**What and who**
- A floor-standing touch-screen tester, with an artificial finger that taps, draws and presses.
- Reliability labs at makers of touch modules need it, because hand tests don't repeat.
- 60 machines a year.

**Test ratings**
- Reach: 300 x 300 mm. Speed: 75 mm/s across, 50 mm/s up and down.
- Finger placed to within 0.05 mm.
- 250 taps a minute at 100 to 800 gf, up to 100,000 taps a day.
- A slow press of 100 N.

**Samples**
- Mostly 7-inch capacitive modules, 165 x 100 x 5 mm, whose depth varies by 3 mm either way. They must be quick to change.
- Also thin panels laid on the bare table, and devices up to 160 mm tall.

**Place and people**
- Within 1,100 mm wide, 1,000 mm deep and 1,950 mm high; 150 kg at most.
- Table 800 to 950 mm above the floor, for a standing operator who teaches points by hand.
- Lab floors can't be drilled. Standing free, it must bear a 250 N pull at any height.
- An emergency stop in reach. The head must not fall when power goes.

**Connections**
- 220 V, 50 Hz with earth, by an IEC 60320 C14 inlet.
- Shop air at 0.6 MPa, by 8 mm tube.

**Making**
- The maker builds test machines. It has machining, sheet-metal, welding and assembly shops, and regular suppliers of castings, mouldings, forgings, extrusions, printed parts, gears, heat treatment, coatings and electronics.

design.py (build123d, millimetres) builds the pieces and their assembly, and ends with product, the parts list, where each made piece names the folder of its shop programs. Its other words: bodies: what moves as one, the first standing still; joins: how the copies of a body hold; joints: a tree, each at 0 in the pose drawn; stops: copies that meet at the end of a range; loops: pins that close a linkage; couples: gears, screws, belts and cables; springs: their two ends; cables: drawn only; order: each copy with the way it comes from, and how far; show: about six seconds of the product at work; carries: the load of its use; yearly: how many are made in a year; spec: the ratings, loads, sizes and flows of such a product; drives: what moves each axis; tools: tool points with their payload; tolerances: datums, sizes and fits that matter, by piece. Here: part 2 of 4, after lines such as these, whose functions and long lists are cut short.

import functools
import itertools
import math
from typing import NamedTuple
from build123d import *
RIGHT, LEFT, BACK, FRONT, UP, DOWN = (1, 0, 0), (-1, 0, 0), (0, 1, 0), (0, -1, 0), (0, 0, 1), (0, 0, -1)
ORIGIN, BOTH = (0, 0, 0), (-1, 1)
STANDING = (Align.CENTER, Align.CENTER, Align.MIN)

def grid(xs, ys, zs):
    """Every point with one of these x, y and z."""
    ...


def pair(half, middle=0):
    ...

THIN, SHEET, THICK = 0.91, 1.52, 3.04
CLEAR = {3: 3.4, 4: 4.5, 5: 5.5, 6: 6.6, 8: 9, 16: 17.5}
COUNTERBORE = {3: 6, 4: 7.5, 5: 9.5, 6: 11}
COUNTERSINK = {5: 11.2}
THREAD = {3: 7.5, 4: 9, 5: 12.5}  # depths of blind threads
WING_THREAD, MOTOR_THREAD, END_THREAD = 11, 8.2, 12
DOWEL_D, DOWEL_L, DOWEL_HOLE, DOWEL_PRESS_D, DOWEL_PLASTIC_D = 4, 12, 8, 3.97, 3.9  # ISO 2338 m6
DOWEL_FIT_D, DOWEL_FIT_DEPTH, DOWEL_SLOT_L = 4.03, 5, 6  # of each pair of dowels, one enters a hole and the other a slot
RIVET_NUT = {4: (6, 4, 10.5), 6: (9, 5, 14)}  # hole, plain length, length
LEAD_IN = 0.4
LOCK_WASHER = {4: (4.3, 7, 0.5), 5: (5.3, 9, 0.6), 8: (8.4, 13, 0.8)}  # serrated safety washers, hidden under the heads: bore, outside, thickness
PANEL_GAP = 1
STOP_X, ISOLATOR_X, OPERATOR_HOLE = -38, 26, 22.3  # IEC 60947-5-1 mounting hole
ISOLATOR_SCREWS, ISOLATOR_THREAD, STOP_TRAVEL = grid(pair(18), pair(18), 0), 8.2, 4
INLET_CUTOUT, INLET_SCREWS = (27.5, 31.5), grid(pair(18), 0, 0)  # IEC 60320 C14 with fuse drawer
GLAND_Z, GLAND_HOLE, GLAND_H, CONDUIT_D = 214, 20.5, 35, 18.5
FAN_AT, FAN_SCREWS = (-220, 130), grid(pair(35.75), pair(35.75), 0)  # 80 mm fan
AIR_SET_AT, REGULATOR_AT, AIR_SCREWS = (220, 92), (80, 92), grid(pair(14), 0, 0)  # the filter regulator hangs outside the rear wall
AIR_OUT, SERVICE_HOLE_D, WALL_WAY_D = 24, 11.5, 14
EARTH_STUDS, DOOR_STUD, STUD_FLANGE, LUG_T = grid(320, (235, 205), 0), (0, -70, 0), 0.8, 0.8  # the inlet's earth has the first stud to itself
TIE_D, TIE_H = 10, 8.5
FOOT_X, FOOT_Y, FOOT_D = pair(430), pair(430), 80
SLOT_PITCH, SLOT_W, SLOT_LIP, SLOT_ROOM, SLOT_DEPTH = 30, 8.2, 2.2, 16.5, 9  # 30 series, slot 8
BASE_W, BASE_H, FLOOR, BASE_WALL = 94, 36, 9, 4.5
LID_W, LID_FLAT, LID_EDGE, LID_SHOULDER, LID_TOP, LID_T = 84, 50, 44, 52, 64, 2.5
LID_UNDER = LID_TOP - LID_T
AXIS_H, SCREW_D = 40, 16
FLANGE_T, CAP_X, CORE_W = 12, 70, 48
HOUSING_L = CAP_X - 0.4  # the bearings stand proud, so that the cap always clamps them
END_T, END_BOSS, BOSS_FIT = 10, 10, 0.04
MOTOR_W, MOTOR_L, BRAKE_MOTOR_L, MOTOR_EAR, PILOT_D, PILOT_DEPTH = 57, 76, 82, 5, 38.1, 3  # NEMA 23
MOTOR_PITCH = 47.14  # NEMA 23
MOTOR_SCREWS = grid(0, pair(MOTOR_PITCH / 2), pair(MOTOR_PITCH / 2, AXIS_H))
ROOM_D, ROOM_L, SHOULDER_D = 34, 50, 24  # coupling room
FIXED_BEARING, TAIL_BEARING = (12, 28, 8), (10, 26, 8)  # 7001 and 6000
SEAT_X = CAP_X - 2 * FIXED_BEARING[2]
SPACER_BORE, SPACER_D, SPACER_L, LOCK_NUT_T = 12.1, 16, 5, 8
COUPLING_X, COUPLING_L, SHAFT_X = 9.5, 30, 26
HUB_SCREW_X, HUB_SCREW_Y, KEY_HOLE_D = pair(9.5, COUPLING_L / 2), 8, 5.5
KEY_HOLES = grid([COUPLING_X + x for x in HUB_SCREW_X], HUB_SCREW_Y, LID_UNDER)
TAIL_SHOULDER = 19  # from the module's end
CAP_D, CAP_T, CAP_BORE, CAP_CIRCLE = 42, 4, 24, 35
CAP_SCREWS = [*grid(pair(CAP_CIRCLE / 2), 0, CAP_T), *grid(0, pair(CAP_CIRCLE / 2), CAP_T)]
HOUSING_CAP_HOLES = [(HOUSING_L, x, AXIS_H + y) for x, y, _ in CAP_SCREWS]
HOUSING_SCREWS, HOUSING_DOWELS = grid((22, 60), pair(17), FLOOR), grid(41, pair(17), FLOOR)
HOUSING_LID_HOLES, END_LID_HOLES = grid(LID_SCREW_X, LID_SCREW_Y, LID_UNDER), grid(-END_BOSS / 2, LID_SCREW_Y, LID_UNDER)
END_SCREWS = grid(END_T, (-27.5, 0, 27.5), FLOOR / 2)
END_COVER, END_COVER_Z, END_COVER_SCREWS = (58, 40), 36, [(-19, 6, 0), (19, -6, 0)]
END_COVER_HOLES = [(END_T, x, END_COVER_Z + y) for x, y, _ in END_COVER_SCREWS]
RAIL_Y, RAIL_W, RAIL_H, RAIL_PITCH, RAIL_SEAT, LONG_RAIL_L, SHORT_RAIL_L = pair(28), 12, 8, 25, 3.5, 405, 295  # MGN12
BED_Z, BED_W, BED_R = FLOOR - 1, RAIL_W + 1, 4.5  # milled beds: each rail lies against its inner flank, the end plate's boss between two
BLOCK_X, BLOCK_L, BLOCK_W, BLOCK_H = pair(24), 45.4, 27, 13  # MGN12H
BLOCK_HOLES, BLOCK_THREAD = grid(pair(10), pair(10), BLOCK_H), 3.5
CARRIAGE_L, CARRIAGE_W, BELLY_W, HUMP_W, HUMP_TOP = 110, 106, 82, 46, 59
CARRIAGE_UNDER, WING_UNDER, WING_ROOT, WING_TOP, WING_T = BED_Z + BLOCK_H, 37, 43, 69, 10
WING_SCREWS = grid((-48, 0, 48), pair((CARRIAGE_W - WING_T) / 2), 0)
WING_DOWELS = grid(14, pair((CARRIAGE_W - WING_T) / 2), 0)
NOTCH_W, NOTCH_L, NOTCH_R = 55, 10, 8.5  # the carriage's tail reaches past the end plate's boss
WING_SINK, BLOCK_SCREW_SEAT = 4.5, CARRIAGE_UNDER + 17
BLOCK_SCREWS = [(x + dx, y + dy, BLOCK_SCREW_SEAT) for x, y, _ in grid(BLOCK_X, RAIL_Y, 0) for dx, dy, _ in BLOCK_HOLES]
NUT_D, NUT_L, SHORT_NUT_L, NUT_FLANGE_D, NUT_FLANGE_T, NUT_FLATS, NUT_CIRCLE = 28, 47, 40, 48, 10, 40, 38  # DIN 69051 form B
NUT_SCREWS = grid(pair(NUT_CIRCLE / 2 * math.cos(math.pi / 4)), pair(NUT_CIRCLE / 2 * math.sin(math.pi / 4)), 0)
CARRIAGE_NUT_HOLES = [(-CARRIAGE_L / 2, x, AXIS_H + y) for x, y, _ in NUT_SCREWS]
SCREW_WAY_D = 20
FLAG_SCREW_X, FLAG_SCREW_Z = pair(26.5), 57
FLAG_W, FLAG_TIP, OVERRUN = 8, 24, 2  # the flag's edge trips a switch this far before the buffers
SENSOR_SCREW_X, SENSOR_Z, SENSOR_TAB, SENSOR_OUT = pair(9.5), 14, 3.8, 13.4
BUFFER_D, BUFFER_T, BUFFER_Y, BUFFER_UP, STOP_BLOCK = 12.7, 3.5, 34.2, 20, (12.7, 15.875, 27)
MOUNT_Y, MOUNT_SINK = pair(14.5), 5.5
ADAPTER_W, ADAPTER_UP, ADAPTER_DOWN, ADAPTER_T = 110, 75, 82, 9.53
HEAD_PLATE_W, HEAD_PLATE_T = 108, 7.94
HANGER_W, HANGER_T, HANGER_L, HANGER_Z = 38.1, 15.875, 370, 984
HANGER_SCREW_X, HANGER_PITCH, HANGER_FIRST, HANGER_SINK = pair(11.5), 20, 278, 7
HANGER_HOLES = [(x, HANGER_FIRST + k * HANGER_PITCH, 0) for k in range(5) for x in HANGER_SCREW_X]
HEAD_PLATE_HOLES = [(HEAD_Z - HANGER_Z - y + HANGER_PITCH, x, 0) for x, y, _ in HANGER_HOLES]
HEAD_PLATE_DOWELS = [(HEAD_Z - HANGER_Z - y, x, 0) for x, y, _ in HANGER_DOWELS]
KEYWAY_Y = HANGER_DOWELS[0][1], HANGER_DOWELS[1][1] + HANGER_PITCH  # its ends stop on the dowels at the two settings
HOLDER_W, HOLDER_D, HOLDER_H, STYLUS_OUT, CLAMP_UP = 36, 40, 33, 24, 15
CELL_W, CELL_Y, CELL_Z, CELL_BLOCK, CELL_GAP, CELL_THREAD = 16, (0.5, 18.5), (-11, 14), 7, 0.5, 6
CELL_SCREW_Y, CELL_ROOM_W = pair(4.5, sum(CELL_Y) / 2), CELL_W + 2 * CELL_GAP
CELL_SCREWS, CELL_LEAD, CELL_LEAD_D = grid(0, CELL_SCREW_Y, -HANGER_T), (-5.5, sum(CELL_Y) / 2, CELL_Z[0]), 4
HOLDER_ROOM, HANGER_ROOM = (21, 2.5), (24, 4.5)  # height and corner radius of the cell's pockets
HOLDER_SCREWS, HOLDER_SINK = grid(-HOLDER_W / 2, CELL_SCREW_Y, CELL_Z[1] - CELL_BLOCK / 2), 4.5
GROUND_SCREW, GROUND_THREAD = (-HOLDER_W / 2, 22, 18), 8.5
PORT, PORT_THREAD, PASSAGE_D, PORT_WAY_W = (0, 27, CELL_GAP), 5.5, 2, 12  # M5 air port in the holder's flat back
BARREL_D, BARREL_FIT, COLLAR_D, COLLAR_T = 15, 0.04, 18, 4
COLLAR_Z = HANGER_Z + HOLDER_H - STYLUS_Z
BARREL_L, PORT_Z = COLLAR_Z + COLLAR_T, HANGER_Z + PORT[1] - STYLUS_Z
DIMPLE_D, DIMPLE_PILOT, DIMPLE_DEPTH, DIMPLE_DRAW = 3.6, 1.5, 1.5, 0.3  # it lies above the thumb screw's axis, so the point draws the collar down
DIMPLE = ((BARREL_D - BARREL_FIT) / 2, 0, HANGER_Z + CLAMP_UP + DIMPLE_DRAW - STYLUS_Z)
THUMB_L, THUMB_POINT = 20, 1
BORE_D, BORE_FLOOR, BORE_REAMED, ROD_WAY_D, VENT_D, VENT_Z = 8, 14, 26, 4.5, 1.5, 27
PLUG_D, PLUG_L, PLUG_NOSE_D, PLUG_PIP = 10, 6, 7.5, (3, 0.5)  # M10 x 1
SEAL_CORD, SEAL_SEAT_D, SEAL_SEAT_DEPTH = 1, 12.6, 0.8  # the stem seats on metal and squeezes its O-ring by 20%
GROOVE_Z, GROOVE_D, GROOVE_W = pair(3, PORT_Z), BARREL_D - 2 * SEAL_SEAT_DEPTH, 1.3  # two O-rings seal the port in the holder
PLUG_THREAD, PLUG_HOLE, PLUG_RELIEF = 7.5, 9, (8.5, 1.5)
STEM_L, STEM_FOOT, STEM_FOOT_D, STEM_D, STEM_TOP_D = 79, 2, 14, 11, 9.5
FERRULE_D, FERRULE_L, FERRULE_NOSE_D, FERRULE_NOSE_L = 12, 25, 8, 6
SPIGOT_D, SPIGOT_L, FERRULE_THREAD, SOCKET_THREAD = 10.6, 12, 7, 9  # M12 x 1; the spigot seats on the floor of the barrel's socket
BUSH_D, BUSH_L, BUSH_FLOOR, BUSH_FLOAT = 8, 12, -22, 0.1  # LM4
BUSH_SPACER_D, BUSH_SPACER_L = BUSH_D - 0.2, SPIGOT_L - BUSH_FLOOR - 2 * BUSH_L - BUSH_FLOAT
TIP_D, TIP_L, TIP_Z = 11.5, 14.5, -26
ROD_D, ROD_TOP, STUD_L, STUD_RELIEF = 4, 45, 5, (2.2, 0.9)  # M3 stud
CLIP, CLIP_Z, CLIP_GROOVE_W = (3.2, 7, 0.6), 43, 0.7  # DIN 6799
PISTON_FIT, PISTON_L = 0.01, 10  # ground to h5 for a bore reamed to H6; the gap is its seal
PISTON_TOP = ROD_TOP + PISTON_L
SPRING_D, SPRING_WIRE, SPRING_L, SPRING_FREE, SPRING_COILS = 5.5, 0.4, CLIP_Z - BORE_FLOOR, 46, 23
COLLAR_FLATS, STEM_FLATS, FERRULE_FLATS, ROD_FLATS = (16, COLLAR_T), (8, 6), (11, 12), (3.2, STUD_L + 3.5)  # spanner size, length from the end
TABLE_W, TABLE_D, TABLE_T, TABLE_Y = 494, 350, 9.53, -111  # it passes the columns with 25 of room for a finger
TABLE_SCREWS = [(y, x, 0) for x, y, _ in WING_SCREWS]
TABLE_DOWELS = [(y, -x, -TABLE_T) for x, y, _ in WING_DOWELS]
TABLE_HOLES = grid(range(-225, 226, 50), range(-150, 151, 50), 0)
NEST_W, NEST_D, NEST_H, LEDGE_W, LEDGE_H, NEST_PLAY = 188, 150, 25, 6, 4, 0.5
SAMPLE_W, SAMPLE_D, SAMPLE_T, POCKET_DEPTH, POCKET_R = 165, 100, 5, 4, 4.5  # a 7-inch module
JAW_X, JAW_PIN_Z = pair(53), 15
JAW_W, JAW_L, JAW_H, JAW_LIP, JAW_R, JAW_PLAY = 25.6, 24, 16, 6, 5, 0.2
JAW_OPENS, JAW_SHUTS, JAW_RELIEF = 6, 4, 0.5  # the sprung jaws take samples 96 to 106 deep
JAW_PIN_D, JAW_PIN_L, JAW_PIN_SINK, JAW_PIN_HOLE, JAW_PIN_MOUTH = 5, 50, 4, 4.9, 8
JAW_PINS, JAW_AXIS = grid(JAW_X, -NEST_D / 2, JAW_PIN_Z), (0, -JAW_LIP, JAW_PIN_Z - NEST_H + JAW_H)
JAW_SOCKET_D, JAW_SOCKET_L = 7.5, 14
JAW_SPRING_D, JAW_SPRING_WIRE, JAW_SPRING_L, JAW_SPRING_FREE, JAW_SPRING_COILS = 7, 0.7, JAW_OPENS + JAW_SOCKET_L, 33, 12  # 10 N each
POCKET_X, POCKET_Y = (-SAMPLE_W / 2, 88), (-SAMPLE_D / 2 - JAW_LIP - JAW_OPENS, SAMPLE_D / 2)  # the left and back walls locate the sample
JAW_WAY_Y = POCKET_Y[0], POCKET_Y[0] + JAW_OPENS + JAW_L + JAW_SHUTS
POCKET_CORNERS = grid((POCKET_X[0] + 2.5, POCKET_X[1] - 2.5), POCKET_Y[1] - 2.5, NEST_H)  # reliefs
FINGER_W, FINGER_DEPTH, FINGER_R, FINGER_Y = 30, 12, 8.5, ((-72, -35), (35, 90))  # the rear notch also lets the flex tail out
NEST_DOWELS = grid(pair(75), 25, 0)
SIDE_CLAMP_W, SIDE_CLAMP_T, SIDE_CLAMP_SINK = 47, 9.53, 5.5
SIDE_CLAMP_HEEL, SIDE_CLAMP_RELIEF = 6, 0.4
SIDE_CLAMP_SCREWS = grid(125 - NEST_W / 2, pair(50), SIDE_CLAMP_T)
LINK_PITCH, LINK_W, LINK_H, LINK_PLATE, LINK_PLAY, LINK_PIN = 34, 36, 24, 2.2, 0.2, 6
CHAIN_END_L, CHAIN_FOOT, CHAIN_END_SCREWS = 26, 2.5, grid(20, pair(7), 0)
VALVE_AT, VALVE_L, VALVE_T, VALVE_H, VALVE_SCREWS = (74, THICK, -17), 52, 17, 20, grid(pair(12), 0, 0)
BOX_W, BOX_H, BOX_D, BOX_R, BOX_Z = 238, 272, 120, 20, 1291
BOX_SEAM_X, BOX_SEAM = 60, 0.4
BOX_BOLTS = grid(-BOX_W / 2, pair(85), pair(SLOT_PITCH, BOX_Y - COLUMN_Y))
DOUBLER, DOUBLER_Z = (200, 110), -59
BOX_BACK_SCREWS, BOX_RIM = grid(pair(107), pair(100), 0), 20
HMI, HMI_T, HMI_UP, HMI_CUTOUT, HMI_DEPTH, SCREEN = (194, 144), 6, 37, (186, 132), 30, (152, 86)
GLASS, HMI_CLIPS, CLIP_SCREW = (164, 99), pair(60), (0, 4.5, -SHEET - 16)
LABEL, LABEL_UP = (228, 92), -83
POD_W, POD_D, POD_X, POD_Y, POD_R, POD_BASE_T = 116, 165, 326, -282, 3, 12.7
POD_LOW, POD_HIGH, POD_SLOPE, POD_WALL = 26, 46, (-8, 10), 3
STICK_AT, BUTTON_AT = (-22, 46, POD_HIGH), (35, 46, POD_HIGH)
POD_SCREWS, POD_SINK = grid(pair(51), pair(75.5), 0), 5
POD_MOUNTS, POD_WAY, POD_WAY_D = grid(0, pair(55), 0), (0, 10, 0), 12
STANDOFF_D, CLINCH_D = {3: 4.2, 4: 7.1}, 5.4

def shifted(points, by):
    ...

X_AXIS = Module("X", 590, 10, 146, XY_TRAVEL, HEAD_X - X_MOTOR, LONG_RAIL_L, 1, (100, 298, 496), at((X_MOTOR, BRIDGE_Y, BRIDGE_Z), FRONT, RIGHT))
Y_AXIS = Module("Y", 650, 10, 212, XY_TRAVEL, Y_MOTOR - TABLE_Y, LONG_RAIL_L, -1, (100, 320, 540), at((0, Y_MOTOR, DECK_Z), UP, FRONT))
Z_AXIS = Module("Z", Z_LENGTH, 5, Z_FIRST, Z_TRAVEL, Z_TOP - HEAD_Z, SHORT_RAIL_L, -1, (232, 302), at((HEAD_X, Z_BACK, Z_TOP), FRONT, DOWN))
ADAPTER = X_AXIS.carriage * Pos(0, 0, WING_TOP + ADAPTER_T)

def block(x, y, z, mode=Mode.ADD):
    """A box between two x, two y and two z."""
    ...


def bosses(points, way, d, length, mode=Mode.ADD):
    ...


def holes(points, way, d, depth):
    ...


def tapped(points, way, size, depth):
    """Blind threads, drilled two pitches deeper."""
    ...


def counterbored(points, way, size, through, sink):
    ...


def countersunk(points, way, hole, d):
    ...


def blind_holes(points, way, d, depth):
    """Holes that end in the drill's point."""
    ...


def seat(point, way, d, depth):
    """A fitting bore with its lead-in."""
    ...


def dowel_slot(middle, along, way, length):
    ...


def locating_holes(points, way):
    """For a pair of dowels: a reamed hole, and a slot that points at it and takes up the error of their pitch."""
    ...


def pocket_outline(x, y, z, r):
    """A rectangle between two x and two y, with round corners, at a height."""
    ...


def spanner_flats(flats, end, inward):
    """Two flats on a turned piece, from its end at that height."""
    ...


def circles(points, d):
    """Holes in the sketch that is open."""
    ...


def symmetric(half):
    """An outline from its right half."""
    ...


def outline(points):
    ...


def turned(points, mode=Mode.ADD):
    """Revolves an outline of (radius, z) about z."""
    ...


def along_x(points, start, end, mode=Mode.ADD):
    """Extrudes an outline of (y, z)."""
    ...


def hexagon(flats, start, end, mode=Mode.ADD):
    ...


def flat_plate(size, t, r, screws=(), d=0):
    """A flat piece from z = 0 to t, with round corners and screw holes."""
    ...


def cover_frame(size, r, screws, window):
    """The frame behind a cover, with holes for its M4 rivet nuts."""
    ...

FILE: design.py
# ================================================================ Linear modules

BASE_SECTION = symmetric([(BASE_W / 2, 0), (BASE_W / 2, BASE_H - 1), (BASE_W / 2 - 1, BASE_H), (BASE_W / 2 - BASE_WALL, BASE_H), (BASE_W / 2 - BASE_WALL, FLOOR)])
LID_SECTION = symmetric([(LID_FLAT / 2 - 0.8, LID_UNDER), (LID_W / 2 - LID_T, LID_SHOULDER - 1.3), (LID_W / 2 - LID_T, LID_EDGE),
                         (LID_W / 2, LID_EDGE), (LID_W / 2, LID_SHOULDER), (LID_FLAT / 2, LID_TOP)])
END_SECTION = symmetric([(BASE_W / 2, 0), (BASE_W / 2, BASE_H), (LID_W / 2, LID_SHOULDER), (LID_FLAT / 2, LID_TOP)])
FLANGE_SECTION = symmetric([(BASE_W / 2, 0), (BASE_W / 2, BASE_H), (LID_W / 2, LID_SHOULDER), (MOTOR_W / 2, AXIS_H + MOTOR_W / 2)])


def beds(m):
    """The outlines of the two rails' beds and of the end plate's."""
    flank = RAIL_Y[1] - RAIL_W / 2
    rails = [pocket_outline(pair(m.rail / 2 + BED_R, m.middle), (s * flank, s * (flank + BED_W)), FLOOR, BED_R) for s in BOTH]
    return [*rails, pocket_outline(pair(END_BOSS + BED_R, m.end), pair(CORE_W / 2), FLOOR, BED_R)]


def make_base(m):
    with BuildPart() as part:
        along_x(BASE_SECTION, FLANGE_T, m.end)
        for bed in beds(m):
            extrude(bed, BED_Z - FLOOR, mode=Mode.SUBTRACT)
        holes(m.rail_screws, DOWN, 3, BED_Z)
        holes(m.bracket_screws, DOWN, 4, FLOOR)
        holes(m.stop_blocks, DOWN, 6, FLOOR)
        holes(HOUSING_DOWELS, DOWN, DOWEL_PRESS_D, FLOOR)
        locating_holes(m.dowels, UP)
        counterbored(shifted(m.mount_screws, (0, 0, FLOOR)), DOWN, 5, FLOOR, MOUNT_SINK)
        holes(HOUSING_SCREWS, DOWN, CLEAR[5], FLOOR)
        countersunk(shifted(HOUSING_SCREWS, (0, 0, -FLOOR)), UP, CLEAR[5], COUNTERSINK[5])
        holes(m.sensor_screws, (0, -m.side, 0), 3, BASE_WALL)
        tapped(shifted(END_SCREWS, (m.end - END_T, 0, 0)), LEFT, 4, END_THREAD)
    return part.part


def make_lid(m):
    with BuildPart() as part:
        along_x(LID_SECTION, FLANGE_T + 0.3, m.end - 0.3)
        holes(m.lid_screws, DOWN, CLEAR[4], LID_T)
    return part.part


def make_x_base():
    return make_base(X_AXIS)


def make_y_base():
    return make_base(Y_AXIS)


def make_z_base():
    return make_base(Z_AXIS)


def make_x_lid():
    return make_lid(X_AXIS)


def make_y_lid():
    return make_lid(Y_AXIS)


def make_z_lid():
    return make_lid(Z_AXIS)


def carriage_plan():
    with BuildSketch() as sketch:
        Rectangle(CARRIAGE_L, CARRIAGE_W)
        with Locations((CARRIAGE_L / 2, 0)):
            RectangleRounded(2 * NOTCH_L, NOTCH_W, NOTCH_R, mode=Mode.SUBTRACT)
    return sketch.sketch


def make_carriage():
    wing, half = CARRIAGE_W / 2, CARRIAGE_L / 2
    with BuildPart() as part:
        along_x(symmetric([(BELLY_W / 2, CARRIAGE_UNDER), (BELLY_W / 2, WING_UNDER), (wing, WING_UNDER), (wing, WING_TOP), (wing - WING_T, WING_TOP),
                           (wing - WING_T, WING_ROOT), (HUMP_W / 2, WING_ROOT), (HUMP_W / 2, HUMP_TOP)]), -half, half)
        extrude(carriage_plan(), WING_TOP, mode=Mode.INTERSECT)
        holes([(-half, 0, AXIS_H)], RIGHT, SCREW_WAY_D, CARRIAGE_L)
        seat((-half, 0, AXIS_H), RIGHT, NUT_D, NUT_L + 1)
        tapped(CARRIAGE_NUT_HOLES, RIGHT, 5, THREAD[5])
        holes(BLOCK_SCREWS, DOWN, CLEAR[3], BLOCK_SCREW_SEAT - CARRIAGE_UNDER)
        holes(BLOCK_SCREWS, UP, COUNTERBORE[3], HUMP_TOP - BLOCK_SCREW_SEAT)
        tapped(shifted(WING_SCREWS, (0, 0, WING_TOP)), DOWN, 4, WING_THREAD)
        blind_holes(shifted(WING_DOWELS, (0, 0, WING_TOP)), DOWN, DOWEL_PRESS_D, DOWEL_HOLE)
        for s in BOTH:
            holes(grid(FLAG_SCREW_X, s * wing, FLAG_SCREW_Z), (0, -s, 0), 3, WING_T)
    return part.part


def make_motor_housing():
    with BuildPart() as part:
        along_x(FLANGE_SECTION, 0, FLANGE_T)
        block((FLANGE_T, HOUSING_L), pair(CORE_W / 2), (FLOOR, LID_UNDER))
        holes([(0, 0, AXIS_H)], RIGHT, SHOULDER_D, HOUSING_L)
        holes([(0, 0, AXIS_H)], RIGHT, ROOM_D, ROOM_L)
        seat((0, 0, AXIS_H), RIGHT, PILOT_D, PILOT_DEPTH)
        seat((HOUSING_L, 0, AXIS_H), LEFT, FIXED_BEARING[1], HOUSING_L - SEAT_X)
        holes(KEY_HOLES, DOWN, KEY_HOLE_D, LID_UNDER - AXIS_H)  # a key reaches the coupling's two clamp screws here
        tapped(MOTOR_SCREWS, RIGHT, 4, MOTOR_THREAD)
        tapped(HOUSING_CAP_HOLES, LEFT, 3, THREAD[3])
        tapped(HOUSING_LID_HOLES, DOWN, 4, THREAD[4])
        tapped(HOUSING_SCREWS, UP, 5, THREAD[5])
        locating_holes(HOUSING_DOWELS, UP)
    return part.part


def make_end_plate():
    with BuildPart() as part:
        along_x(END_SECTION, 0, END_T)
        block((-END_BOSS, 0), pair((CORE_W - BOSS_FIT) / 2), (BED_Z, LID_UNDER))
        seat((-END_BOSS, 0, AXIS_H), RIGHT, TAIL_BEARING[1], END_BOSS + END_T)  # the tail bearing floats in it
        holes(END_SCREWS, LEFT, CLEAR[4], END_T)
        tapped(END_COVER_HOLES, LEFT, 3, THREAD[3])
        tapped(END_LID_HOLES, DOWN, 4, THREAD[4])
    return part.part


def make_end_cover():
    return flat_plate(END_COVER, THIN, 2, END_COVER_SCREWS, CLEAR[3])


def make_bearing_cap():
    with BuildPart() as part:
        with BuildSketch():
            Circle(CAP_D / 2)
            circles([ORIGIN], CAP_BORE)
            circles(CAP_SCREWS, CLEAR[3])
        extrude(amount=CAP_T)
    return part.part


def make_ring(bore, outside, length):
    with BuildPart() as part:
        with BuildSketch():
            Circle(outside / 2)
            circles([ORIGIN], bore)
        extrude(amount=length)
    return part.part


def make_bearing_spacer():
    return make_ring(SPACER_BORE, SPACER_D, SPACER_L)


def make_stop_block():
    """Two of these take the stalled motor's thrust at each end of a travel."""
    with BuildPart() as part:
        Box(*STOP_BLOCK, align=STANDING)
        holes([ORIGIN], UP, CLEAR[6], STOP_BLOCK[2])
    return part.part


def make_flag():
    with BuildPart() as part:
        with BuildSketch():
            RectangleRounded(64, 11, 2)
            Rectangle(FLAG_W, FLAG_SCREW_Z - FLAG_TIP, align=(Align.CENTER, Align.MAX))
            circles(grid(FLAG_SCREW_X, 0, 0), CLEAR[3])
        extrude(amount=THIN)
    return part.part


# ================================================================ Head and stylus

def make_adapter():
    with BuildPart() as part:
        with BuildSketch():
            with Locations((0, (ADAPTER_UP - ADAPTER_DOWN) / 2)):
                RectangleRounded(ADAPTER_W, ADAPTER_UP + ADAPTER_DOWN, 1)
            circles(Z_AXIS.seen_from(ADAPTER, Z_AXIS.mount_screws), 5)
            circles(Z_AXIS.seen_from(ADAPTER, Z_AXIS.dowels), DOWEL_PRESS_D)
        extrude(amount=-ADAPTER_T)
        counterbored(WING_SCREWS, DOWN, 4, ADAPTER_T, WING_SINK)
        locating_holes(shifted(WING_DOWELS, (0, 0, -ADAPTER_T)), UP)
    return part.part


def make_head_plate():
    with BuildPart() as part:
        with BuildSketch():
            RectangleRounded(CARRIAGE_L, HEAD_PLATE_W, 1)
            circles(HEAD_PLATE_HOLES, 4)
            circles(HEAD_PLATE_DOWELS, DOWEL_PRESS_D)
        extrude(amount=-HEAD_PLATE_T)
        counterbored(WING_SCREWS, DOWN, 4, HEAD_PLATE_T, WING_SINK)
        locating_holes(shifted(WING_DOWELS, (0, 0, -HEAD_PLATE_T)), UP)
    return part.part


def cell_room(room, z):
    """A pocket for one end of the load cell, open at the bottom."""
    height, r = room
    return pocket_outline(pair(CELL_ROOM_W / 2), (-10, height), z, r)


def port_way():
    """The flow valve lies in this notch and leads its tube out to the left."""
    return pocket_outline((-HANGER_W, PORT_WAY_W / 2), pair(PORT_WAY_W / 2, PORT[1]), 0, HANGER_ROOM[1])


KEYWAY = (0, sum(KEYWAY_Y) / 2, -HANGER_T), BACK, UP, KEYWAY_Y[1] - KEYWAY_Y[0] + DOWEL_FIT_D


def make_hanger():
    with BuildPart() as part:
        with BuildSketch():
            Rectangle(HANGER_W, HANGER_L, align=(Align.CENTER, Align.MIN))
        extrude(amount=-HANGER_T)
        extrude(cell_room(HANGER_ROOM, 0), CELL_Z[0], mode=Mode.SUBTRACT)
        extrude(port_way(), -HANGER_T, mode=Mode.SUBTRACT)
        counterbored(HANGER_HOLES, DOWN, 4, HANGER_T, HANGER_SINK)
        holes(CELL_SCREWS, UP, CLEAR[4], HANGER_T)
        holes([CELL_LEAD], DOWN, CELL_LEAD_D, HANGER_T)
        dowel_slot(*KEYWAY)
    return part.part


def make_stylus_holder():
    with BuildPart() as part:
        with BuildSketch(Plane.XZ), Locations((0, CELL_GAP)):
            RectangleRounded(HOLDER_W, HOLDER_D - CELL_GAP, 1, align=(Align.CENTER, Align.MIN))
        extrude(amount=-HOLDER_H)
        extrude(cell_room(HOLDER_ROOM, 0), CELL_Z[1], mode=Mode.SUBTRACT)
        seat((0, HOLDER_H, STYLUS_OUT), FRONT, BARREL_D, HOLDER_H)
        tapped([PORT], UP, 5, PORT_THREAD)
        holes([PORT], UP, PASSAGE_D, STYLUS_OUT)
        holes([(HOLDER_W / 2, CLAMP_UP, STYLUS_OUT)], LEFT, 5, HOLDER_W / 2)
        counterbored(HOLDER_SCREWS, RIGHT, 4, HOLDER_W / 2, HOLDER_SINK)
        tapped([GROUND_SCREW], RIGHT, 4, GROUND_THREAD)
    return part.part


def make_stylus_barrel():
    """The lower sleeve: a single-acting air cylinder over the socket for the ferrule."""
    r = (BARREL_D - BARREL_FIT) / 2
    with BuildPart() as part:
        turned([(0, 0), (r - 1, 0), (r, 1), (r, COLLAR_Z), (COLLAR_D / 2, COLLAR_Z), (COLLAR_D / 2, BARREL_L), (0, BARREL_L)])
        for z in GROOVE_Z:
            low, high = pair(GROOVE_W / 2, z)
            turned([(GROOVE_D / 2, low), (r, low), (r, high), (GROOVE_D / 2, high)], Mode.SUBTRACT)
        mouth = [(0, 0, BARREL_L)]
        holes(mouth, DOWN, ROD_WAY_D, BARREL_L)
        holes(mouth, DOWN, BORE_D - 0.2, BARREL_L - BORE_FLOOR)
        holes(mouth, DOWN, BORE_D, BARREL_L - BORE_REAMED)
        blind_holes(mouth, DOWN, PLUG_D - 1, PLUG_HOLE)  # its cone leads the piston in
        holes(mouth, DOWN, PLUG_D, PLUG_THREAD)
        holes(mouth, DOWN, SEAL_SEAT_D, SEAL_SEAT_DEPTH)
        holes([ORIGIN], UP, FERRULE_D - 1, SPIGOT_L)
        holes([ORIGIN], UP, FERRULE_D, SOCKET_THREAD)
        holes(grid(0, 0, (PORT_Z, VENT_Z)), BACK, VENT_D, BARREL_D)  # air port and vent
        blind_holes([DIMPLE], LEFT, DIMPLE_PILOT, DIMPLE_DEPTH)
        countersunk([DIMPLE], LEFT, DIMPLE_PILOT, DIMPLE_D)
        spanner_flats(COLLAR_FLATS, BARREL_L, -1)
    return part.part


def make_stylus_stem():
    """The upper sleeve, which shuts the cylinder. The piston stops on its pip, which also takes the press."""
    r, root, relief, nose, end = PLUG_D / 2, PLUG_RELIEF[0] / 2, PLUG_RELIEF[1], PLUG_NOSE_D / 2, PISTON_TOP - BARREL_L
    with BuildPart() as part:
        turned([(0, end), (PLUG_PIP[0] / 2, end), (nose, end + PLUG_PIP[1]), (nose, -PLUG_L), (r - 0.7, -PLUG_L), (r, 0.7 - PLUG_L), (r, -relief), (root, -relief),
                (root, 0), (STEM_FOOT_D / 2, 0), (STEM_FOOT_D / 2, STEM_FOOT), (STEM_D / 2, 2 * STEM_FOOT), (STEM_D / 2, STEM_L / 2),
                (STEM_TOP_D / 2, STEM_L - 0.5), (STEM_TOP_D / 2 - 0.5, STEM_L), (0, STEM_L)])
        spanner_flats(STEM_FLATS, STEM_L, -1)
    return part.part


def make_stylus_piston():
    """It only lies on the plunger's end, so no side load reaches the bore."""
    return make_pin(BORE_D - PISTON_FIT, PISTON_L)


def make_stylus_plunger():
    """A hardened rod that runs in two ball bushes and carries the tip."""
    r, root, neck_z, end, top = ROD_D / 2, STUD_RELIEF[0] / 2, TIP_Z - STUD_RELIEF[1], TIP_Z - STUD_L, CLIP_Z + CLIP[2]
    with BuildPart() as part:
        turned([(0, end), (1.1, end), (1.5, end + 0.4), (1.5, neck_z), (root, neck_z), (root, TIP_Z), (r, TIP_Z), (r, top - CLIP_GROOVE_W),
                (CLIP[0] / 2, top - CLIP_GROOVE_W), (CLIP[0] / 2, top), (r, top), (r, ROD_TOP - 0.3), (r - 1, ROD_TOP), (0, ROD_TOP)])
        spanner_flats(ROD_FLATS, end, 1)
    return part.part


def make_stylus_ferrule():
    """The nose, screwed into the barrel; it houses both ball bushes in one bore."""
    r, spigot = FERRULE_D / 2, SPIGOT_D / 2
    with BuildPart() as part:
        turned([(0, -FERRULE_L), (FERRULE_NOSE_D / 2, -FERRULE_L), (r, FERRULE_NOSE_L - FERRULE_L), (r, FERRULE_THREAD - 0.7), (spigot, FERRULE_THREAD),
                (spigot, SPIGOT_L), (0, SPIGOT_L)])
        seat((0, 0, SPIGOT_L), DOWN, BUSH_D, SPIGOT_L - BUSH_FLOOR)
        holes([ORIGIN], DOWN, ROD_WAY_D, FERRULE_L)
        spanner_flats(FERRULE_FLATS, -FERRULE_L, 1)
    return part.part


def make_bush_spacer():
    return make_ring(ROD_WAY_D, BUSH_SPACER_D, BUSH_SPACER_L)


def make_stylus_spring():
    return make_ring(SPRING_D - 2 * SPRING_WIRE, SPRING_D, SPRING_L)


# ================================================================ Table

def make_table():
    with BuildPart() as part:
        with BuildSketch():
            RectangleRounded(TABLE_W, TABLE_D, 3)
            circles(TABLE_HOLES, 5)
        extrude(amount=-TABLE_T)
        locating_holes(NEST_DOWELS, DOWN)
        locating_holes(TABLE_DOWELS, UP)
        counterbored(TABLE_SCREWS, DOWN, 4, TABLE_T, WING_SINK)
    return part.part


def nest_pocket():
    return pocket_outline(POCKET_X, POCKET_Y, NEST_H, POCKET_R)


def jaw_way(x):
    return pocket_outline(pair(JAW_W / 2 + JAW_PLAY, x), JAW_WAY_Y, NEST_H, POCKET_R)


def finger_notch(y):
    return pocket_outline(pair(FINGER_W / 2), y, NEST_H, FINGER_R)


def make_nest():
    with BuildPart() as part:
        Box(NEST_W, NEST_D, NEST_H, align=STANDING)
        Box(NEST_W + 2 * LEDGE_W, NEST_D, LEDGE_H, align=STANDING)
        extrude(nest_pocket(), -POCKET_DEPTH, mode=Mode.SUBTRACT)
        holes(POCKET_CORNERS, DOWN, 2 * POCKET_R, POCKET_DEPTH)
        for x in JAW_X:
            extrude(jaw_way(x), -JAW_H, mode=Mode.SUBTRACT)
        for y in FINGER_Y:
            extrude(finger_notch(y), -FINGER_DEPTH, mode=Mode.SUBTRACT)
        blind_holes(JAW_PINS, BACK, JAW_PIN_HOLE, JAW_PIN_SINK + JAW_PIN_L)
        countersunk(JAW_PINS, BACK, JAW_PIN_HOLE, JAW_PIN_MOUTH)
        blind_holes(NEST_DOWELS, UP, DOWEL_PLASTIC_D, DOWEL_HOLE)
    return part.part


def make_nest_jaw():
    """It slides on its pin, which keeps it from tipping; its lip presses the sample's edge at y = 0."""
    with BuildPart() as part:
        extrude(pocket_outline(pair(JAW_W / 2), (-JAW_LIP, JAW_L - JAW_LIP), 0, JAW_R), JAW_H)
        block(pair(JAW_W), (0, JAW_L), (JAW_H - POCKET_DEPTH - JAW_RELIEF, JAW_H), Mode.SUBTRACT)
        holes([JAW_AXIS], BACK, JAW_PIN_D + JAW_PLAY, JAW_L)
        holes([JAW_AXIS], BACK, JAW_SOCKET_D, JAW_SOCKET_L)
    return part.part


def make_jaw_spring():
    return make_ring(JAW_SPRING_D - 2 * JAW_SPRING_WIRE, JAW_SPRING_D, JAW_SPRING_L)

def make_side_clamp():
    """A strap that stands on its heel, so that its toe presses the nest's ledge whatever the tolerances."""
    with BuildPart() as part:
        block((NEST_PLAY, SIDE_CLAMP_W), pair(NEST_D / 2), (0, SIDE_CLAMP_T))
        block((0, LEDGE_W + NEST_PLAY), pair(NEST_D / 2), (0, LEDGE_H), Mode.SUBTRACT)
        block((0, SIDE_CLAMP_W - SIDE_CLAMP_HEEL), pair(NEST_D / 2), (0, SIDE_CLAMP_RELIEF), Mode.SUBTRACT)
        counterbored(SIDE_CLAMP_SCREWS, DOWN, 5, SIDE_CLAMP_T, SIDE_CLAMP_SINK)
    return part.part


# ================================================================ Control panel and joystick boxes

def make_panel_band():
    with BuildPart() as part:
        with BuildSketch(Plane.XY.offset(-SHEET)):
            RectangleRounded(BOX_W, BOX_H, BOX_R)
            RectangleRounded(BOX_W - 2 * SHEET, BOX_H - 2 * SHEET, BOX_R - SHEET, mode=Mode.SUBTRACT)
            with Locations((BOX_SEAM_X, -BOX_H / 2)):
                Rectangle(BOX_SEAM, 4 * SHEET, mode=Mode.SUBTRACT)
        extrude(amount=SHEET - BOX_D)
        holes(BOX_BOLTS, RIGHT, CLEAR[6], SHEET)
        holes([(0, -BOX_H / 2, -BOX_D / 2)], BACK, GLAND_HOLE, SHEET)
    return part.part


def make_panel_face():
    with BuildPart() as part:
        with BuildSketch():
            RectangleRounded(BOX_W, BOX_H, BOX_R)
            with Locations((0, HMI_UP)):
                Rectangle(*HMI_CUTOUT, mode=Mode.SUBTRACT)
        extrude(amount=-SHEET)
    return part.part


def make_panel_rim():
    return cover_frame((BOX_W - 2 * SHEET, BOX_H - 2 * SHEET), BOX_R - SHEET + 0.5, BOX_BACK_SCREWS, (BOX_W - 2 * BOX_RIM, BOX_H - 2 * BOX_RIM))


def make_panel_doubler():
    """Spreads the pull of the four bolts over the box's wall."""
    return flat_plate(DOUBLER, THICK, 4, [(y, z - DOUBLER_Z) for _, y, z in BOX_BOLTS], CLEAR[6])


def make_panel_back():
    inset = SHEET + PANEL_GAP
    return flat_plate((BOX_W - 2 * inset, BOX_H - 2 * inset), SHEET, BOX_R - inset, BOX_BACK_SCREWS, CLEAR[4])


def make_panel_label():
    return flat_plate(LABEL, THIN, 14)


def make_joystick_base():
    with BuildPart() as part:
        with BuildSketch():
            RectangleRounded(POD_W, POD_D, POD_R)
            circles(POD_MOUNTS, 5)
            circles([POD_WAY], POD_WAY_D)
        extrude(amount=-POD_BASE_T)
        counterbored(shifted(POD_SCREWS, (0, 0, -POD_BASE_T)), UP, 3, POD_BASE_T, POD_SINK)
    return part.part


def pod_section(wall):
    half, lean = POD_D / 2 - wall, 0.45 * wall
    return [(-half, 0), (half, 0), (half, POD_HIGH - wall), (POD_SLOPE[1] + lean, POD_HIGH - wall), (POD_SLOPE[0] + lean, POD_LOW - wall), (-half, POD_LOW - wall)]


def make_joystick_case():
    with BuildPart() as part:
        along_x(pod_section(0), *pair(POD_W / 2))
        fillet(part.edges().filter_by(Axis.Z), POD_R)
        fillet([e for e in part.edges() if e.bounding_box().min.Z > 1], 1)
        along_x(pod_section(POD_WALL), *pair(POD_W / 2 - POD_WALL), Mode.SUBTRACT)
        for x, y, _ in POD_SCREWS:
            bosses([(x, y, 0)], UP, 9, (POD_HIGH if y > 0 else POD_LOW) - POD_WALL)
        holes(POD_SCREWS, UP, 2.3, 11)
        holes([STICK_AT], DOWN, OPERATOR_HOLE, POD_WALL)
        holes([BUTTON_AT], DOWN, 16.3, POD_WALL)
    return part.part


# ================================================================ Standard parts

CAP_HEAD = {3: (5.5, 2.5), 4: (7, 3), 5: (8.5, 4), 6: (10, 5), 8: (13, 6)}  # ISO 4762: head, key
BUTTON_HEAD = {3: (5.7, 1.65, 2), 4: (7.6, 2.2, 2.5), 6: (10.5, 3.3, 4), 8: (14, 4.4, 5)}  # ISO 7380: head, height, key


def shank(d, length):
    tip = min(0.12 * d, 0.6)
    return [(0, -length), (d / 2 - tip, -length), (d / 2, tip - length)]


@functools.cache
def make_screw(code):
    """A screw by its standard's name, with its bearing face at z = 0."""
    standard, size = code.split()
    d, length = (float(v) for v in size.lstrip("M").split("x"))
    with BuildPart() as part:
        if standard == "ISO4762":
            head, key = CAP_HEAD[d]
            turned([*shank(d, length), (d / 2, 0), (head / 2, 0), (head / 2, 0.9 * d), (head / 2 - 0.1 * d, d), (0, d)])
            hexagon(key, 0.45 * d, d, Mode.SUBTRACT)
        elif standard == "ISO7380":
            head, height, key = BUTTON_HEAD[d]
            turned([*shank(d, length), (d / 2, 0), (head / 2, 0), (head / 2, 0.15 * height), (0.45 * head, 0.4 * height), (0.62 * key, height), (0, height)])
            hexagon(key, 0.4 * height, height, Mode.SUBTRACT)
        elif standard == "ISO10642":
            turned([*shank(d, length), (d / 2, (d - COUNTERSINK[d]) / 2), (COUNTERSINK[d] / 2, 0), (0, 0)])
            hexagon(0.6 * d, -0.4 * d, 0, Mode.SUBTRACT)
        else:  # pan-head screw for plastics
            turned([(0, -length), (0.3, -length), (d / 2, 2.3 - length), (d / 2, 0), (2.75, 0), (2.75, 1.4), (1.8, 2.4), (0, 2.4)])
    return part.part


def make_nut(d, flats, height):
    with BuildPart() as part:
        hexagon(flats, 0, height)
        holes([ORIGIN], UP, d, height)
    return part.part


def make_lock_nut(d):
    flats, height, top = {4: (7, 3.2, 5), 8: (13, 6.8, 9.2)}[d]  # ISO 10511
    with BuildPart() as part:
        hexagon(flats, 0, height)
        turned([(0, height), (0.47 * flats, height), (0.47 * flats, top - d / 8), (0.4 * flats, top), (0, top)])
        holes([ORIGIN], UP, d, top)
    return part.part


@functools.cache
def make_lock_washer(d):  # drawn pressed flat and without its serrations
    return make_ring(*LOCK_WASHER[d])


def make_weld_stud():
    with BuildPart() as part:
        turned([(0, 0), (4, 0), (4, STUD_FLANGE), (2, STUD_FLANGE), (2, 10), (0, 10)])
    return part.part


def make_cable_tie():  # drawn at one size, though each is pulled tight on its bundle
    with BuildPart() as part:
        block(pair(6.25), pair(6.25), (0, 1.5))
        block(pair(3), pair(3), (0, 3.2))
        bosses([(-1.8, 0, TIE_H)], RIGHT, TIE_D + 2, 3.6)
        holes([(-1.8, 0, TIE_H)], RIGHT, TIE_D, 3.6)
    return part.part


def make_pin(d, length):
    with BuildPart() as part:
        Cylinder(d / 2, length, align=STANDING)
        chamfer(part.edges().filter_by(GeomType.CIRCLE), LEAD_IN)
    return part.part


def make_clinch_nut():
    with BuildPart() as part:
        turned([(2, -0.9), (CLINCH_D / 2, -0.9), (CLINCH_D / 2, 0), (3.95, 0), (3.95, 2), (2, 2)])
    return part.part


def make_rivet_nut(d):
    hole, plain, length = RIVET_NUT[d]
    with BuildPart() as part:
        turned([(d / 2, -length), (hole / 2, -length), (hole / 2, -0.5), (hole / 2 + 0.5, 0), (d / 2 + 0.4, 0), (d / 2 + 0.4, -plain), (d / 2, -plain)])
    return part.part


def make_slot_nut():
    with BuildPart() as part:
        along_x(symmetric([(4.2, -8.5), (7.9, -4.8), (7.9, -SLOT_LIP), (3.9, -SLOT_LIP), (3.9, -1)]), -8, 8)
        holes([ORIGIN], DOWN, 6, SLOT_DEPTH)
    return part.part


def make_slot_strip(length):
    """Black cover that snaps behind the slot's lips."""
    w = SLOT_W / 2
    half = [(0, w), (SLOT_LIP, w), (SLOT_LIP, w + 0.4), (5, w - 0.3), (5, w - 0.8), (0.8, w - 0.8)]
    with BuildPart() as part:
        extrude(outline([*((x, -y) for x, y in half), *reversed(half)]), length, dir=UP)
    return part.part


def make_thumb_screw():
    """M5 with a cone point, which stands at z = 0."""
    with BuildPart() as part:
        turned([(0, 0), (THUMB_POINT / 2, 0), (2.5, 2.5 - THUMB_POINT / 2), (2.5, THUMB_L), (5, THUMB_L), (5, THUMB_L + 4.5), (4.5, THUMB_L + 5), (0, THUMB_L + 5)])
        with Locations((0, 0, THUMB_L)), PolarLocations(5.1, 18):  # knurl
            Cylinder(0.45, 5, align=STANDING, mode=Mode.SUBTRACT)
    return part.part


def make_e_clip(groove, outside, t):
    with BuildPart() as part:
        with BuildSketch():
            Circle(outside / 2)
            circles([ORIGIN], groove)
            Polygon((0, -0.41 * groove), (outside / 2, -0.56 * groove), (outside / 2, 0.56 * groove), (0, 0.41 * groove), align=None, mode=Mode.SUBTRACT)
        extrude(amount=t)
    return part.part


def make_grommet(hole, grip):
    r = hole / 2
    with BuildPart() as part:
        turned([(r - 2, -grip - 1.5), (r + 0.8, -grip - 1.5), (r + 0.8, -grip), (r, -grip), (r, 0), (r + 3, 0), (r + 2, 1.5), (r - 2, 1.5)])
    return part.part


def make_lug():
    with BuildPart() as part:
        bosses([ORIGIN], UP, 8, LUG_T)
        block((0, 9), pair(2), (0, LUG_T))
        block((8, 16), pair(2), (0, 4))
        holes([ORIGIN], UP, 4.3, 1)
    return part.part


def make_foot_pad():
    r = FOOT_D / 2
    with BuildPart() as part:
        turned([(0, 0), (r, 0), (r, 13), (16, 21), (0, 21)])
        fillet(part.edges().filter_by(GeomType.CIRCLE).sort_by(SortBy.RADIUS)[-2:], 3)
    return part.part


def make_foot_stud():
    with BuildPart() as part:
        bosses([(0, 0, 21)], UP, 16, 70)
        hexagon(17, 21, 30)
    return part.part


# ================================================================ Bought motion parts

def make_rail(m):
    points, w = grid(m.rail_holes, 0, RAIL_SEAT), RAIL_W / 2
    with BuildPart() as part:
        along_x(symmetric([(w, 0), (w, 4.5), (w - 1, 5.5), (w, 6.5), (w, RAIL_H)]), *pair(m.rail / 2))
        holes(points, DOWN, 3.5, RAIL_SEAT)
        holes(points, UP, 6, RAIL_H)
    return part.part


def make_runner_block():
    w = RAIL_W / 2 + 0.03
    with BuildPart() as part:
        along_x(symmetric([(w, RAIL_H + 0.03), (w, 6.5), (w - 1, 5.5), (w, 4.5), (w, 3), (BLOCK_W / 2, 3), (BLOCK_W / 2, BLOCK_H)]), *pair(BLOCK_L / 2))
        for s in BOTH:  # end caps with wipers
            block((s * 16.2, s * BLOCK_L / 2), pair(BLOCK_W), (BLOCK_H - 0.5, BLOCK_H), Mode.SUBTRACT)
        holes(BLOCK_HOLES, DOWN, 3, BLOCK_THREAD)
    return part.part


def make_ball_bush():
    """Drawn to the circle of its balls"""
    with BuildPart() as part:
        Cylinder(BUSH_D / 2, BUSH_L, align=STANDING)
        chamfer(part.edges().filter_by(GeomType.CIRCLE), 0.6)
        holes([ORIGIN], UP, ROD_D + 0.01, BUSH_L)
    return part.part


def make_ball_screw(m):
    shoulder = m.length - TAIL_SHOULDER  # the ball track runs up to here, and is drawn as a plain cylinder
    clip = shoulder + TAIL_BEARING[2]
    with BuildPart() as part:
        turned([(0, SHAFT_X), (4.5, SHAFT_X), (5, SHAFT_X + 0.5), (5, 40), (5.4, 40), (6, 40.6), (6, CAP_X), (SCREW_D / 2, CAP_X),
                (SCREW_D / 2, shoulder - 1), (7, shoulder), (5, shoulder), (5, clip), (4, clip), (4, clip + 1.05), (5, clip + 1.05),
                (5, clip + 3.5), (4.5, clip + 4), (0, clip + 4)])
    return part.part


def make_ball_nut(length):
    with BuildPart() as part:
        with BuildSketch():
            Circle(NUT_FLANGE_D / 2)
            Rectangle(NUT_FLANGE_D, NUT_FLATS, mode=Mode.INTERSECT)
            circles([*NUT_SCREWS, *grid(pair(NUT_CIRCLE / 2), 0, 0)], CLEAR[5])
        extrude(amount=-NUT_FLANGE_T)
        bosses([ORIGIN], UP, NUT_D - 0.04, length)
        chamfer(part.edges().sort_by(Axis.Z)[-1], 1)
        holes([(0, 0, length)], DOWN, SCREW_D + 0.1, length + NUT_FLANGE_T)
    return part.part


def make_coupling():
    with BuildPart() as part:
        turned([(4, 0), (12.5, 0), (12.5, 11), (11, 11), (11, 19), (12.5, 19), (12.5, COUPLING_L), (5, COUPLING_L), (5, COUPLING_L / 2), (4, COUPLING_L / 2)])
        for z in HUB_SCREW_X:  # slit hubs, each with the socket of its clamp screw
            block((0, 13), pair(0.5), pair(5.5, z), Mode.SUBTRACT)
            holes([(HUB_SCREW_Y, 4, z)], BACK, 5.5, 9)
    return part.part


def make_motor(length, hood):
    ears = grid(pair(MOTOR_PITCH / 2), pair(MOTOR_PITCH / 2), 0)
    with BuildPart() as part:
        with BuildSketch():
            RectangleRounded(MOTOR_W, MOTOR_W, 4)
            circles(ears, 5)
        extrude(amount=-length)
        chamfer(part.faces().sort_by(Axis.Z)[0].outer_wire().edges(), 1.5)
        with BuildSketch(Plane.XY.offset(-MOTOR_EAR)), GridLocations(MOTOR_W, MOTOR_W, 2, 2):
            RectangleRounded(19, 19, 4.5)
        extrude(amount=-length, mode=Mode.SUBTRACT)
        bosses([ORIGIN], UP, PILOT_D - 0.04, 1.6)
        with BuildSketch(Plane.YZ), Locations((MOTOR_W / 2, 5 + hood / 2 - length)):  # hood over the plugs
            RectangleRounded(32, hood, 10)
        extrude(amount=12, both=True)
        bosses(grid(12, MOTOR_W / 2 + 7, pair(hood / 2 - 12, 5 + hood / 2 - length)), RIGHT, 6, 2)  # the hood's screw heads
        block(pair(0.5, MOTOR_W / 2), pair(11.5, 3), pair(25, 38 - length))  # rating plate
        holes([(0, 0, 2)], DOWN, 8.06, 52)
        holes([(0, 0, -9.9)], DOWN, 36.2, 30.2)
    return part.part


def make_rotor():
    with BuildPart() as part:
        turned([(0, -49), (4, -49), (4, -40), (18, -40), (18, -10), (4, -10), (4, 20.5), (3.5, 21), (0, 21)])
        block((3.5, 5), pair(4), (6, 21), Mode.SUBTRACT)
    return part.part


def make_limit_switch():
    with BuildPart() as part:
        block(pair(13), pair(4), (0, SENSOR_TAB))
        block(pair(6.3), (-4, 8), (0, SENSOR_OUT))
        for z in ((0, 4), (9, SENSOR_OUT)):
            block(pair(3.5), (8, 18), z)
        holes(grid(SENSOR_SCREW_X, 0, 0), UP, CLEAR[3], SENSOR_TAB)
    return part.part


def cheeks(pin_x, to_x, outer):
    """A pair of side plates of the chain: the outer ones have the eyes, the inner ones the pins."""
    y = LINK_W / 2 - (0 if outer else LINK_PLATE + LINK_PLAY)
    for s in BOTH:
        block((pin_x, to_x), (s * y, s * (y - LINK_PLATE)), pair(LINK_H / 2))
        bosses([(pin_x, s * y, 0)], (0, -s, 0), LINK_H, LINK_PLATE)
        if outer:
            holes([(pin_x, s * y, 0)], (0, -s, 0), LINK_PIN + LINK_PLAY, LINK_PLATE)
        else:
            bosses([(pin_x, s * y, 0)], (0, s, 0), LINK_PIN, LINK_PLATE + LINK_PLAY)


def make_chain_link():
    middle = LINK_PITCH / 2
    with BuildPart() as part:
        block(pair(3.5, middle), pair(LINK_W / 2), pair(LINK_H / 2))
        block(pair(11, middle), pair(LINK_W / 2 - 2 * (LINK_PLATE + LINK_PLAY)), pair(LINK_H / 2))
        block((0, LINK_PITCH), pair(LINK_W / 2 - 2 * LINK_PLATE - LINK_PLAY), pair(LINK_H / 2 - CHAIN_FOOT), Mode.SUBTRACT)
        cheeks(0, middle, True)
        cheeks(LINK_PITCH, middle, False)
    return part.part


def make_chain_end(outer):
    with BuildPart() as part:
        cheeks(0, CHAIN_END_L, outer)
        block((14, CHAIN_END_L), pair(LINK_W / 2), (-LINK_H / 2, CHAIN_FOOT - LINK_H / 2))
        holes(CHAIN_END_SCREWS, DOWN, CLEAR[4], LINK_H)
    return part.part


# ================================================================ Bought air parts

def make_valve():
    with BuildPart() as part:
        with BuildSketch():
            RectangleRounded(VALVE_L, VALVE_H, 3)
            circles(VALVE_SCREWS, CLEAR[3])
        extrude(amount=VALVE_T)
        with Locations(Location((-24, 0, VALVE_T / 2), (90, -35, 0))):  # exhaust silencer
            Cylinder(6, 24, align=STANDING)
        bosses(grid(VALVE_L / 2, pair(5), VALVE_T / 2), RIGHT, 8, 8)  # push-in ports
    return part.part


def make_flow_valve():
    """An elbow with a needle; its body swivels on the stud, and its outlet points along x."""
    with BuildPart() as part:
        turned([(0, -4), (2.5, -4), (2.5, 0), (4, 0), (4, 4), (4.8, 4), (4.8, 14), (2.5, 14), (2.5, 24), (0, 24)])
        hexagon(8, 14, 19)
        bosses([(0, 0, 9)], RIGHT, 9, 18)
        holes([(0, 0, -4)], UP, PASSAGE_D, 14)
        holes([(0, 0, 9)], RIGHT, PASSAGE_D, 18)
    return part.part


def make_air_plug():
    with BuildPart() as part:
        turned([(0, -24), (6.5, -24), (6.5, -12), (8, -12), (8, 0), (6.5, 0), (6.5, 14), (5, 15), (5, 18), (6.5, 19), (6.5, 22), (5.5, 23), (5.5, 30), (0, 30)])
        hexagon(19, 0, 7)
        holes([(0, 0, 30)], DOWN, 5, 54)
    return part.part


def make_air_set():
    with BuildPart() as part:
        block(pair(20), pair(20), (0, 44))
        bosses([(0, 20, AIR_OUT)], BACK, 30, 45)
        bosses([(0, -20, AIR_OUT)], FRONT, 36, 65)
        bosses([(0, -85, AIR_OUT)], FRONT, 8, 12)
        block(pair(14), pair(14), (44, 56))
        bosses([(-32, 0, AIR_OUT)], RIGHT, 14, 64)
        holes(AIR_SCREWS, UP, 4, 8)
    return part.part


def make_regulator():
    with BuildPart() as part:
        block(pair(25), (-20, 62), (0, 34))
        bosses([(-35, 0, AIR_OUT)], RIGHT, 12, 70)
        holes(AIR_SCREWS, UP, 4, 8)
    return part.part


def make_o_ring(bore):
    with BuildPart() as part:
        Torus((bore + SEAL_CORD) / 2, SEAL_CORD / 2)
    return part.part


def make_stylus_tip():
    with BuildPart() as part:
        with Locations((0, 0, -6)):
            Sphere(TIP_D / 2)
        with Locations((0, 0, 2.5 - TIP_L)):
            Sphere(2.5)
        bosses([ORIGIN], DOWN, 7, 3)
        holes([ORIGIN], DOWN, 3, STUD_L + 1)
    return part.part


# ================================================================ Bought electrical parts

def neck(d, thread, length):
    """The threaded neck and the contact body of a panel part, below its face."""
    bosses([ORIGIN], DOWN, d, thread)
    bosses([ORIGIN], DOWN, d - 2, length)


def make_load_cell():
    """A parallel beam between two end blocks, each with a seat on its left; drawn where it lies in the hanger."""
    fixed, live = CELL_Z
    with BuildPart() as part:
        block(pair(CELL_W / 2), CELL_Y, CELL_Z)
        for z in ((fixed, fixed + CELL_BLOCK), (live - CELL_BLOCK, live)):
            block((-CELL_ROOM_W / 2, 0), CELL_Y, z)
        with BuildSketch(Plane.YZ), Locations((sum(CELL_Y) / 2, sum(CELL_Z) / 2)):
            RectangleRounded(13, 9, 3)
        extrude(amount=CELL_W, both=True, mode=Mode.SUBTRACT)
        holes(grid(0, CELL_SCREW_Y, fixed), UP, 4, CELL_THREAD)
        holes(HOLDER_SCREWS, RIGHT, 4, HOLDER_W / 2)
    return part.part


def make_stop_body():
    with BuildPart() as part:
        turned([(0, 0), (20, 0), (20, 3), (16, 8), (14, 16), (12.1, 16), (12.1, 8 - STOP_TRAVEL), (0, 8 - STOP_TRAVEL)])
        neck(22, 12, 42)
    return part.part


def make_stop_head():
    with BuildPart() as part:
        turned([(0, 8), (12, 8), (12, 20.5), (20, 21), (20, 30), (10, 34), (0, 34)])
        fillet(part.edges().filter_by(GeomType.CIRCLE).group_by(SortBy.RADIUS)[-1], 2)
    return part.part


def make_isolator_plate():
    with BuildPart() as part:
        with BuildSketch():
            RectangleRounded(48, 48, 4)
        extrude(amount=9)
        bosses([(0, 0, 9)], UP, 47, 9)
        holes([ORIGIN], UP, 6.2, 18)
        holes(ISOLATOR_SCREWS, UP, 3, ISOLATOR_THREAD)
    return part.part


def make_isolator_knob():
    with BuildPart() as part:
        turned([(0, 18), (21.5, 18), (21.5, 25), (19, 25), (18, 21), (0, 21)])
        with BuildSketch(Plane.XY.offset(21)) as grip:
            Polygon((-21, -2.5), (0, -6), (17, -4), (17, 4), (0, 6), (-21, 2.5), align=None)
            fillet(grip.vertices(), 2)
        extrude(amount=16)
        bosses([(0, 0, 18)], DOWN, 6.1, 40)  # camshaft
    return part.part


def make_isolator():
    with BuildPart() as part:
        block(pair(23), pair(23), (-3, 0))
        block(pair(21), pair(14), (-50, -3))
        holes([ORIGIN], DOWN, 6.2, 22)
        holes(ISOLATOR_SCREWS, DOWN, CLEAR[3], 3)
    return part.part


def make_data_socket():
    with BuildPart() as part:
        turned([(0, 0), (9.5, 0), (9.5, 2), (7.5, 2), (7.5, 8), (6, 8), (6, 2), (0, 2)])
        bosses(grid(pair(2.2), pair(2.2), 2), UP, 1.2, 5)
        neck(16, 8, 14)
    return part.part


def make_mains_inlet():
    with BuildPart() as part:
        with BuildSketch():
            RectangleRounded(31, 35, 2)
            SlotOverall(45, 10)
            circles(INLET_SCREWS, CLEAR[3])
        extrude(amount=3)
        block(pair(13.5), pair(15.5), (-24, 0))
        extrude(Plane.XY.offset(3) * outline(symmetric([(12.2, -2), (12.2, 9), (7.5, 14.2)])), 17, dir=DOWN, mode=Mode.SUBTRACT)  # IEC 60320 C14
        for x, y in ((-7, 4), (7, 4), (0, 8)):
            block(pair(1, x), pair(2, y), (-14, 0))
        block(pair(11), (-14, -5), (3, 4))  # fuse drawer
    return part.part


def make_gland():
    with BuildPart() as part:
        turned([(0, -10), (10, -10), (10, 0), (12.5, 0), (12.5, 12), (14, 13), (14, 28), (12.5, GLAND_H), (0, GLAND_H)])
        hexagon(26, 0, 7)
        holes([(0, 0, GLAND_H)], DOWN, 14, 50)
        holes([(0, 0, GLAND_H)], DOWN, CONDUIT_D + 0.5, 5)
    return part.part


def make_fan():
    with BuildPart() as part:
        with BuildSketch():
            RectangleRounded(80, 80, 4)
            circles([ORIGIN], 76)
            circles(FAN_SCREWS, CLEAR[4])
        extrude(amount=25)
        bosses([ORIGIN], UP, 32, 23)
        block(pair(39), pair(1.5), (0, 3))
        block(pair(1.5), pair(39), (0, 3))
        with Locations((0, 0, 13)), PolarLocations(25, 7):
            Box(22, 18, 1.2, rotation=(45, 0, 0))
    return part.part


def make_touch_panel():
    with BuildPart() as part:
        with BuildSketch():
            RectangleRounded(*HMI, 5)
        extrude(amount=HMI_T)
        chamfer(part.edges().group_by(Axis.Z)[-1], 1.5)
        block(pair(SCREEN[0] / 2), pair(SCREEN[1] / 2), (HMI_T - 1, HMI_T), Mode.SUBTRACT)
        block(pair(GLASS[0] / 2), pair(GLASS[1] / 2), (HMI_T - 2, HMI_T - 1), Mode.SUBTRACT)
        block(pair(HMI_CUTOUT[0] / 2 - 0.3), pair(HMI_CUTOUT[1] / 2 - 0.3), (-HMI_DEPTH, 0))
        for x, y, _ in grid(HMI_CLIPS, pair(HMI_CUTOUT[1] / 2), 0):
            block(pair(5, x), pair(4, y), (-14, -11), Mode.SUBTRACT)
    return part.part


def make_panel_clip():
    with BuildPart() as part:
        along_x([(-4, -14), (9, -14), (9, -8), (0, -8), (0, -11), (-4, -11)], -5, 5)
        holes([CLIP_SCREW], UP, 4, 16)
    return part.part


def make_slab(size, t):
    with BuildPart() as part:
        Box(*size, t, align=STANDING)
    return part.part


def make_joystick():
    with BuildPart() as part:
        turned([(0, 0), (20, 0), (20, 10), (18, 13), (15, 14), (14, 20), (11.5, 22), (10.5, 27), (8, 29), (7, 34), (4.5, 38), (4.5, 43),
                (7.5, 47), (8, 64), (6, 67), (0, 67)])
        neck(22, 12, 26)
    return part.part


def make_button_body():
    with BuildPart() as part:
        turned([(0, 0), (9.5, 0), (9.5, 6), (8.5, 7), (0, 7)])
        neck(16, 10, 26)
    return part.part


def make_button_cap():
    with BuildPart() as part:
        turned([(0, 7), (6.5, 7), (6.5, 9), (5, 10), (0, 10)])
    return part.part
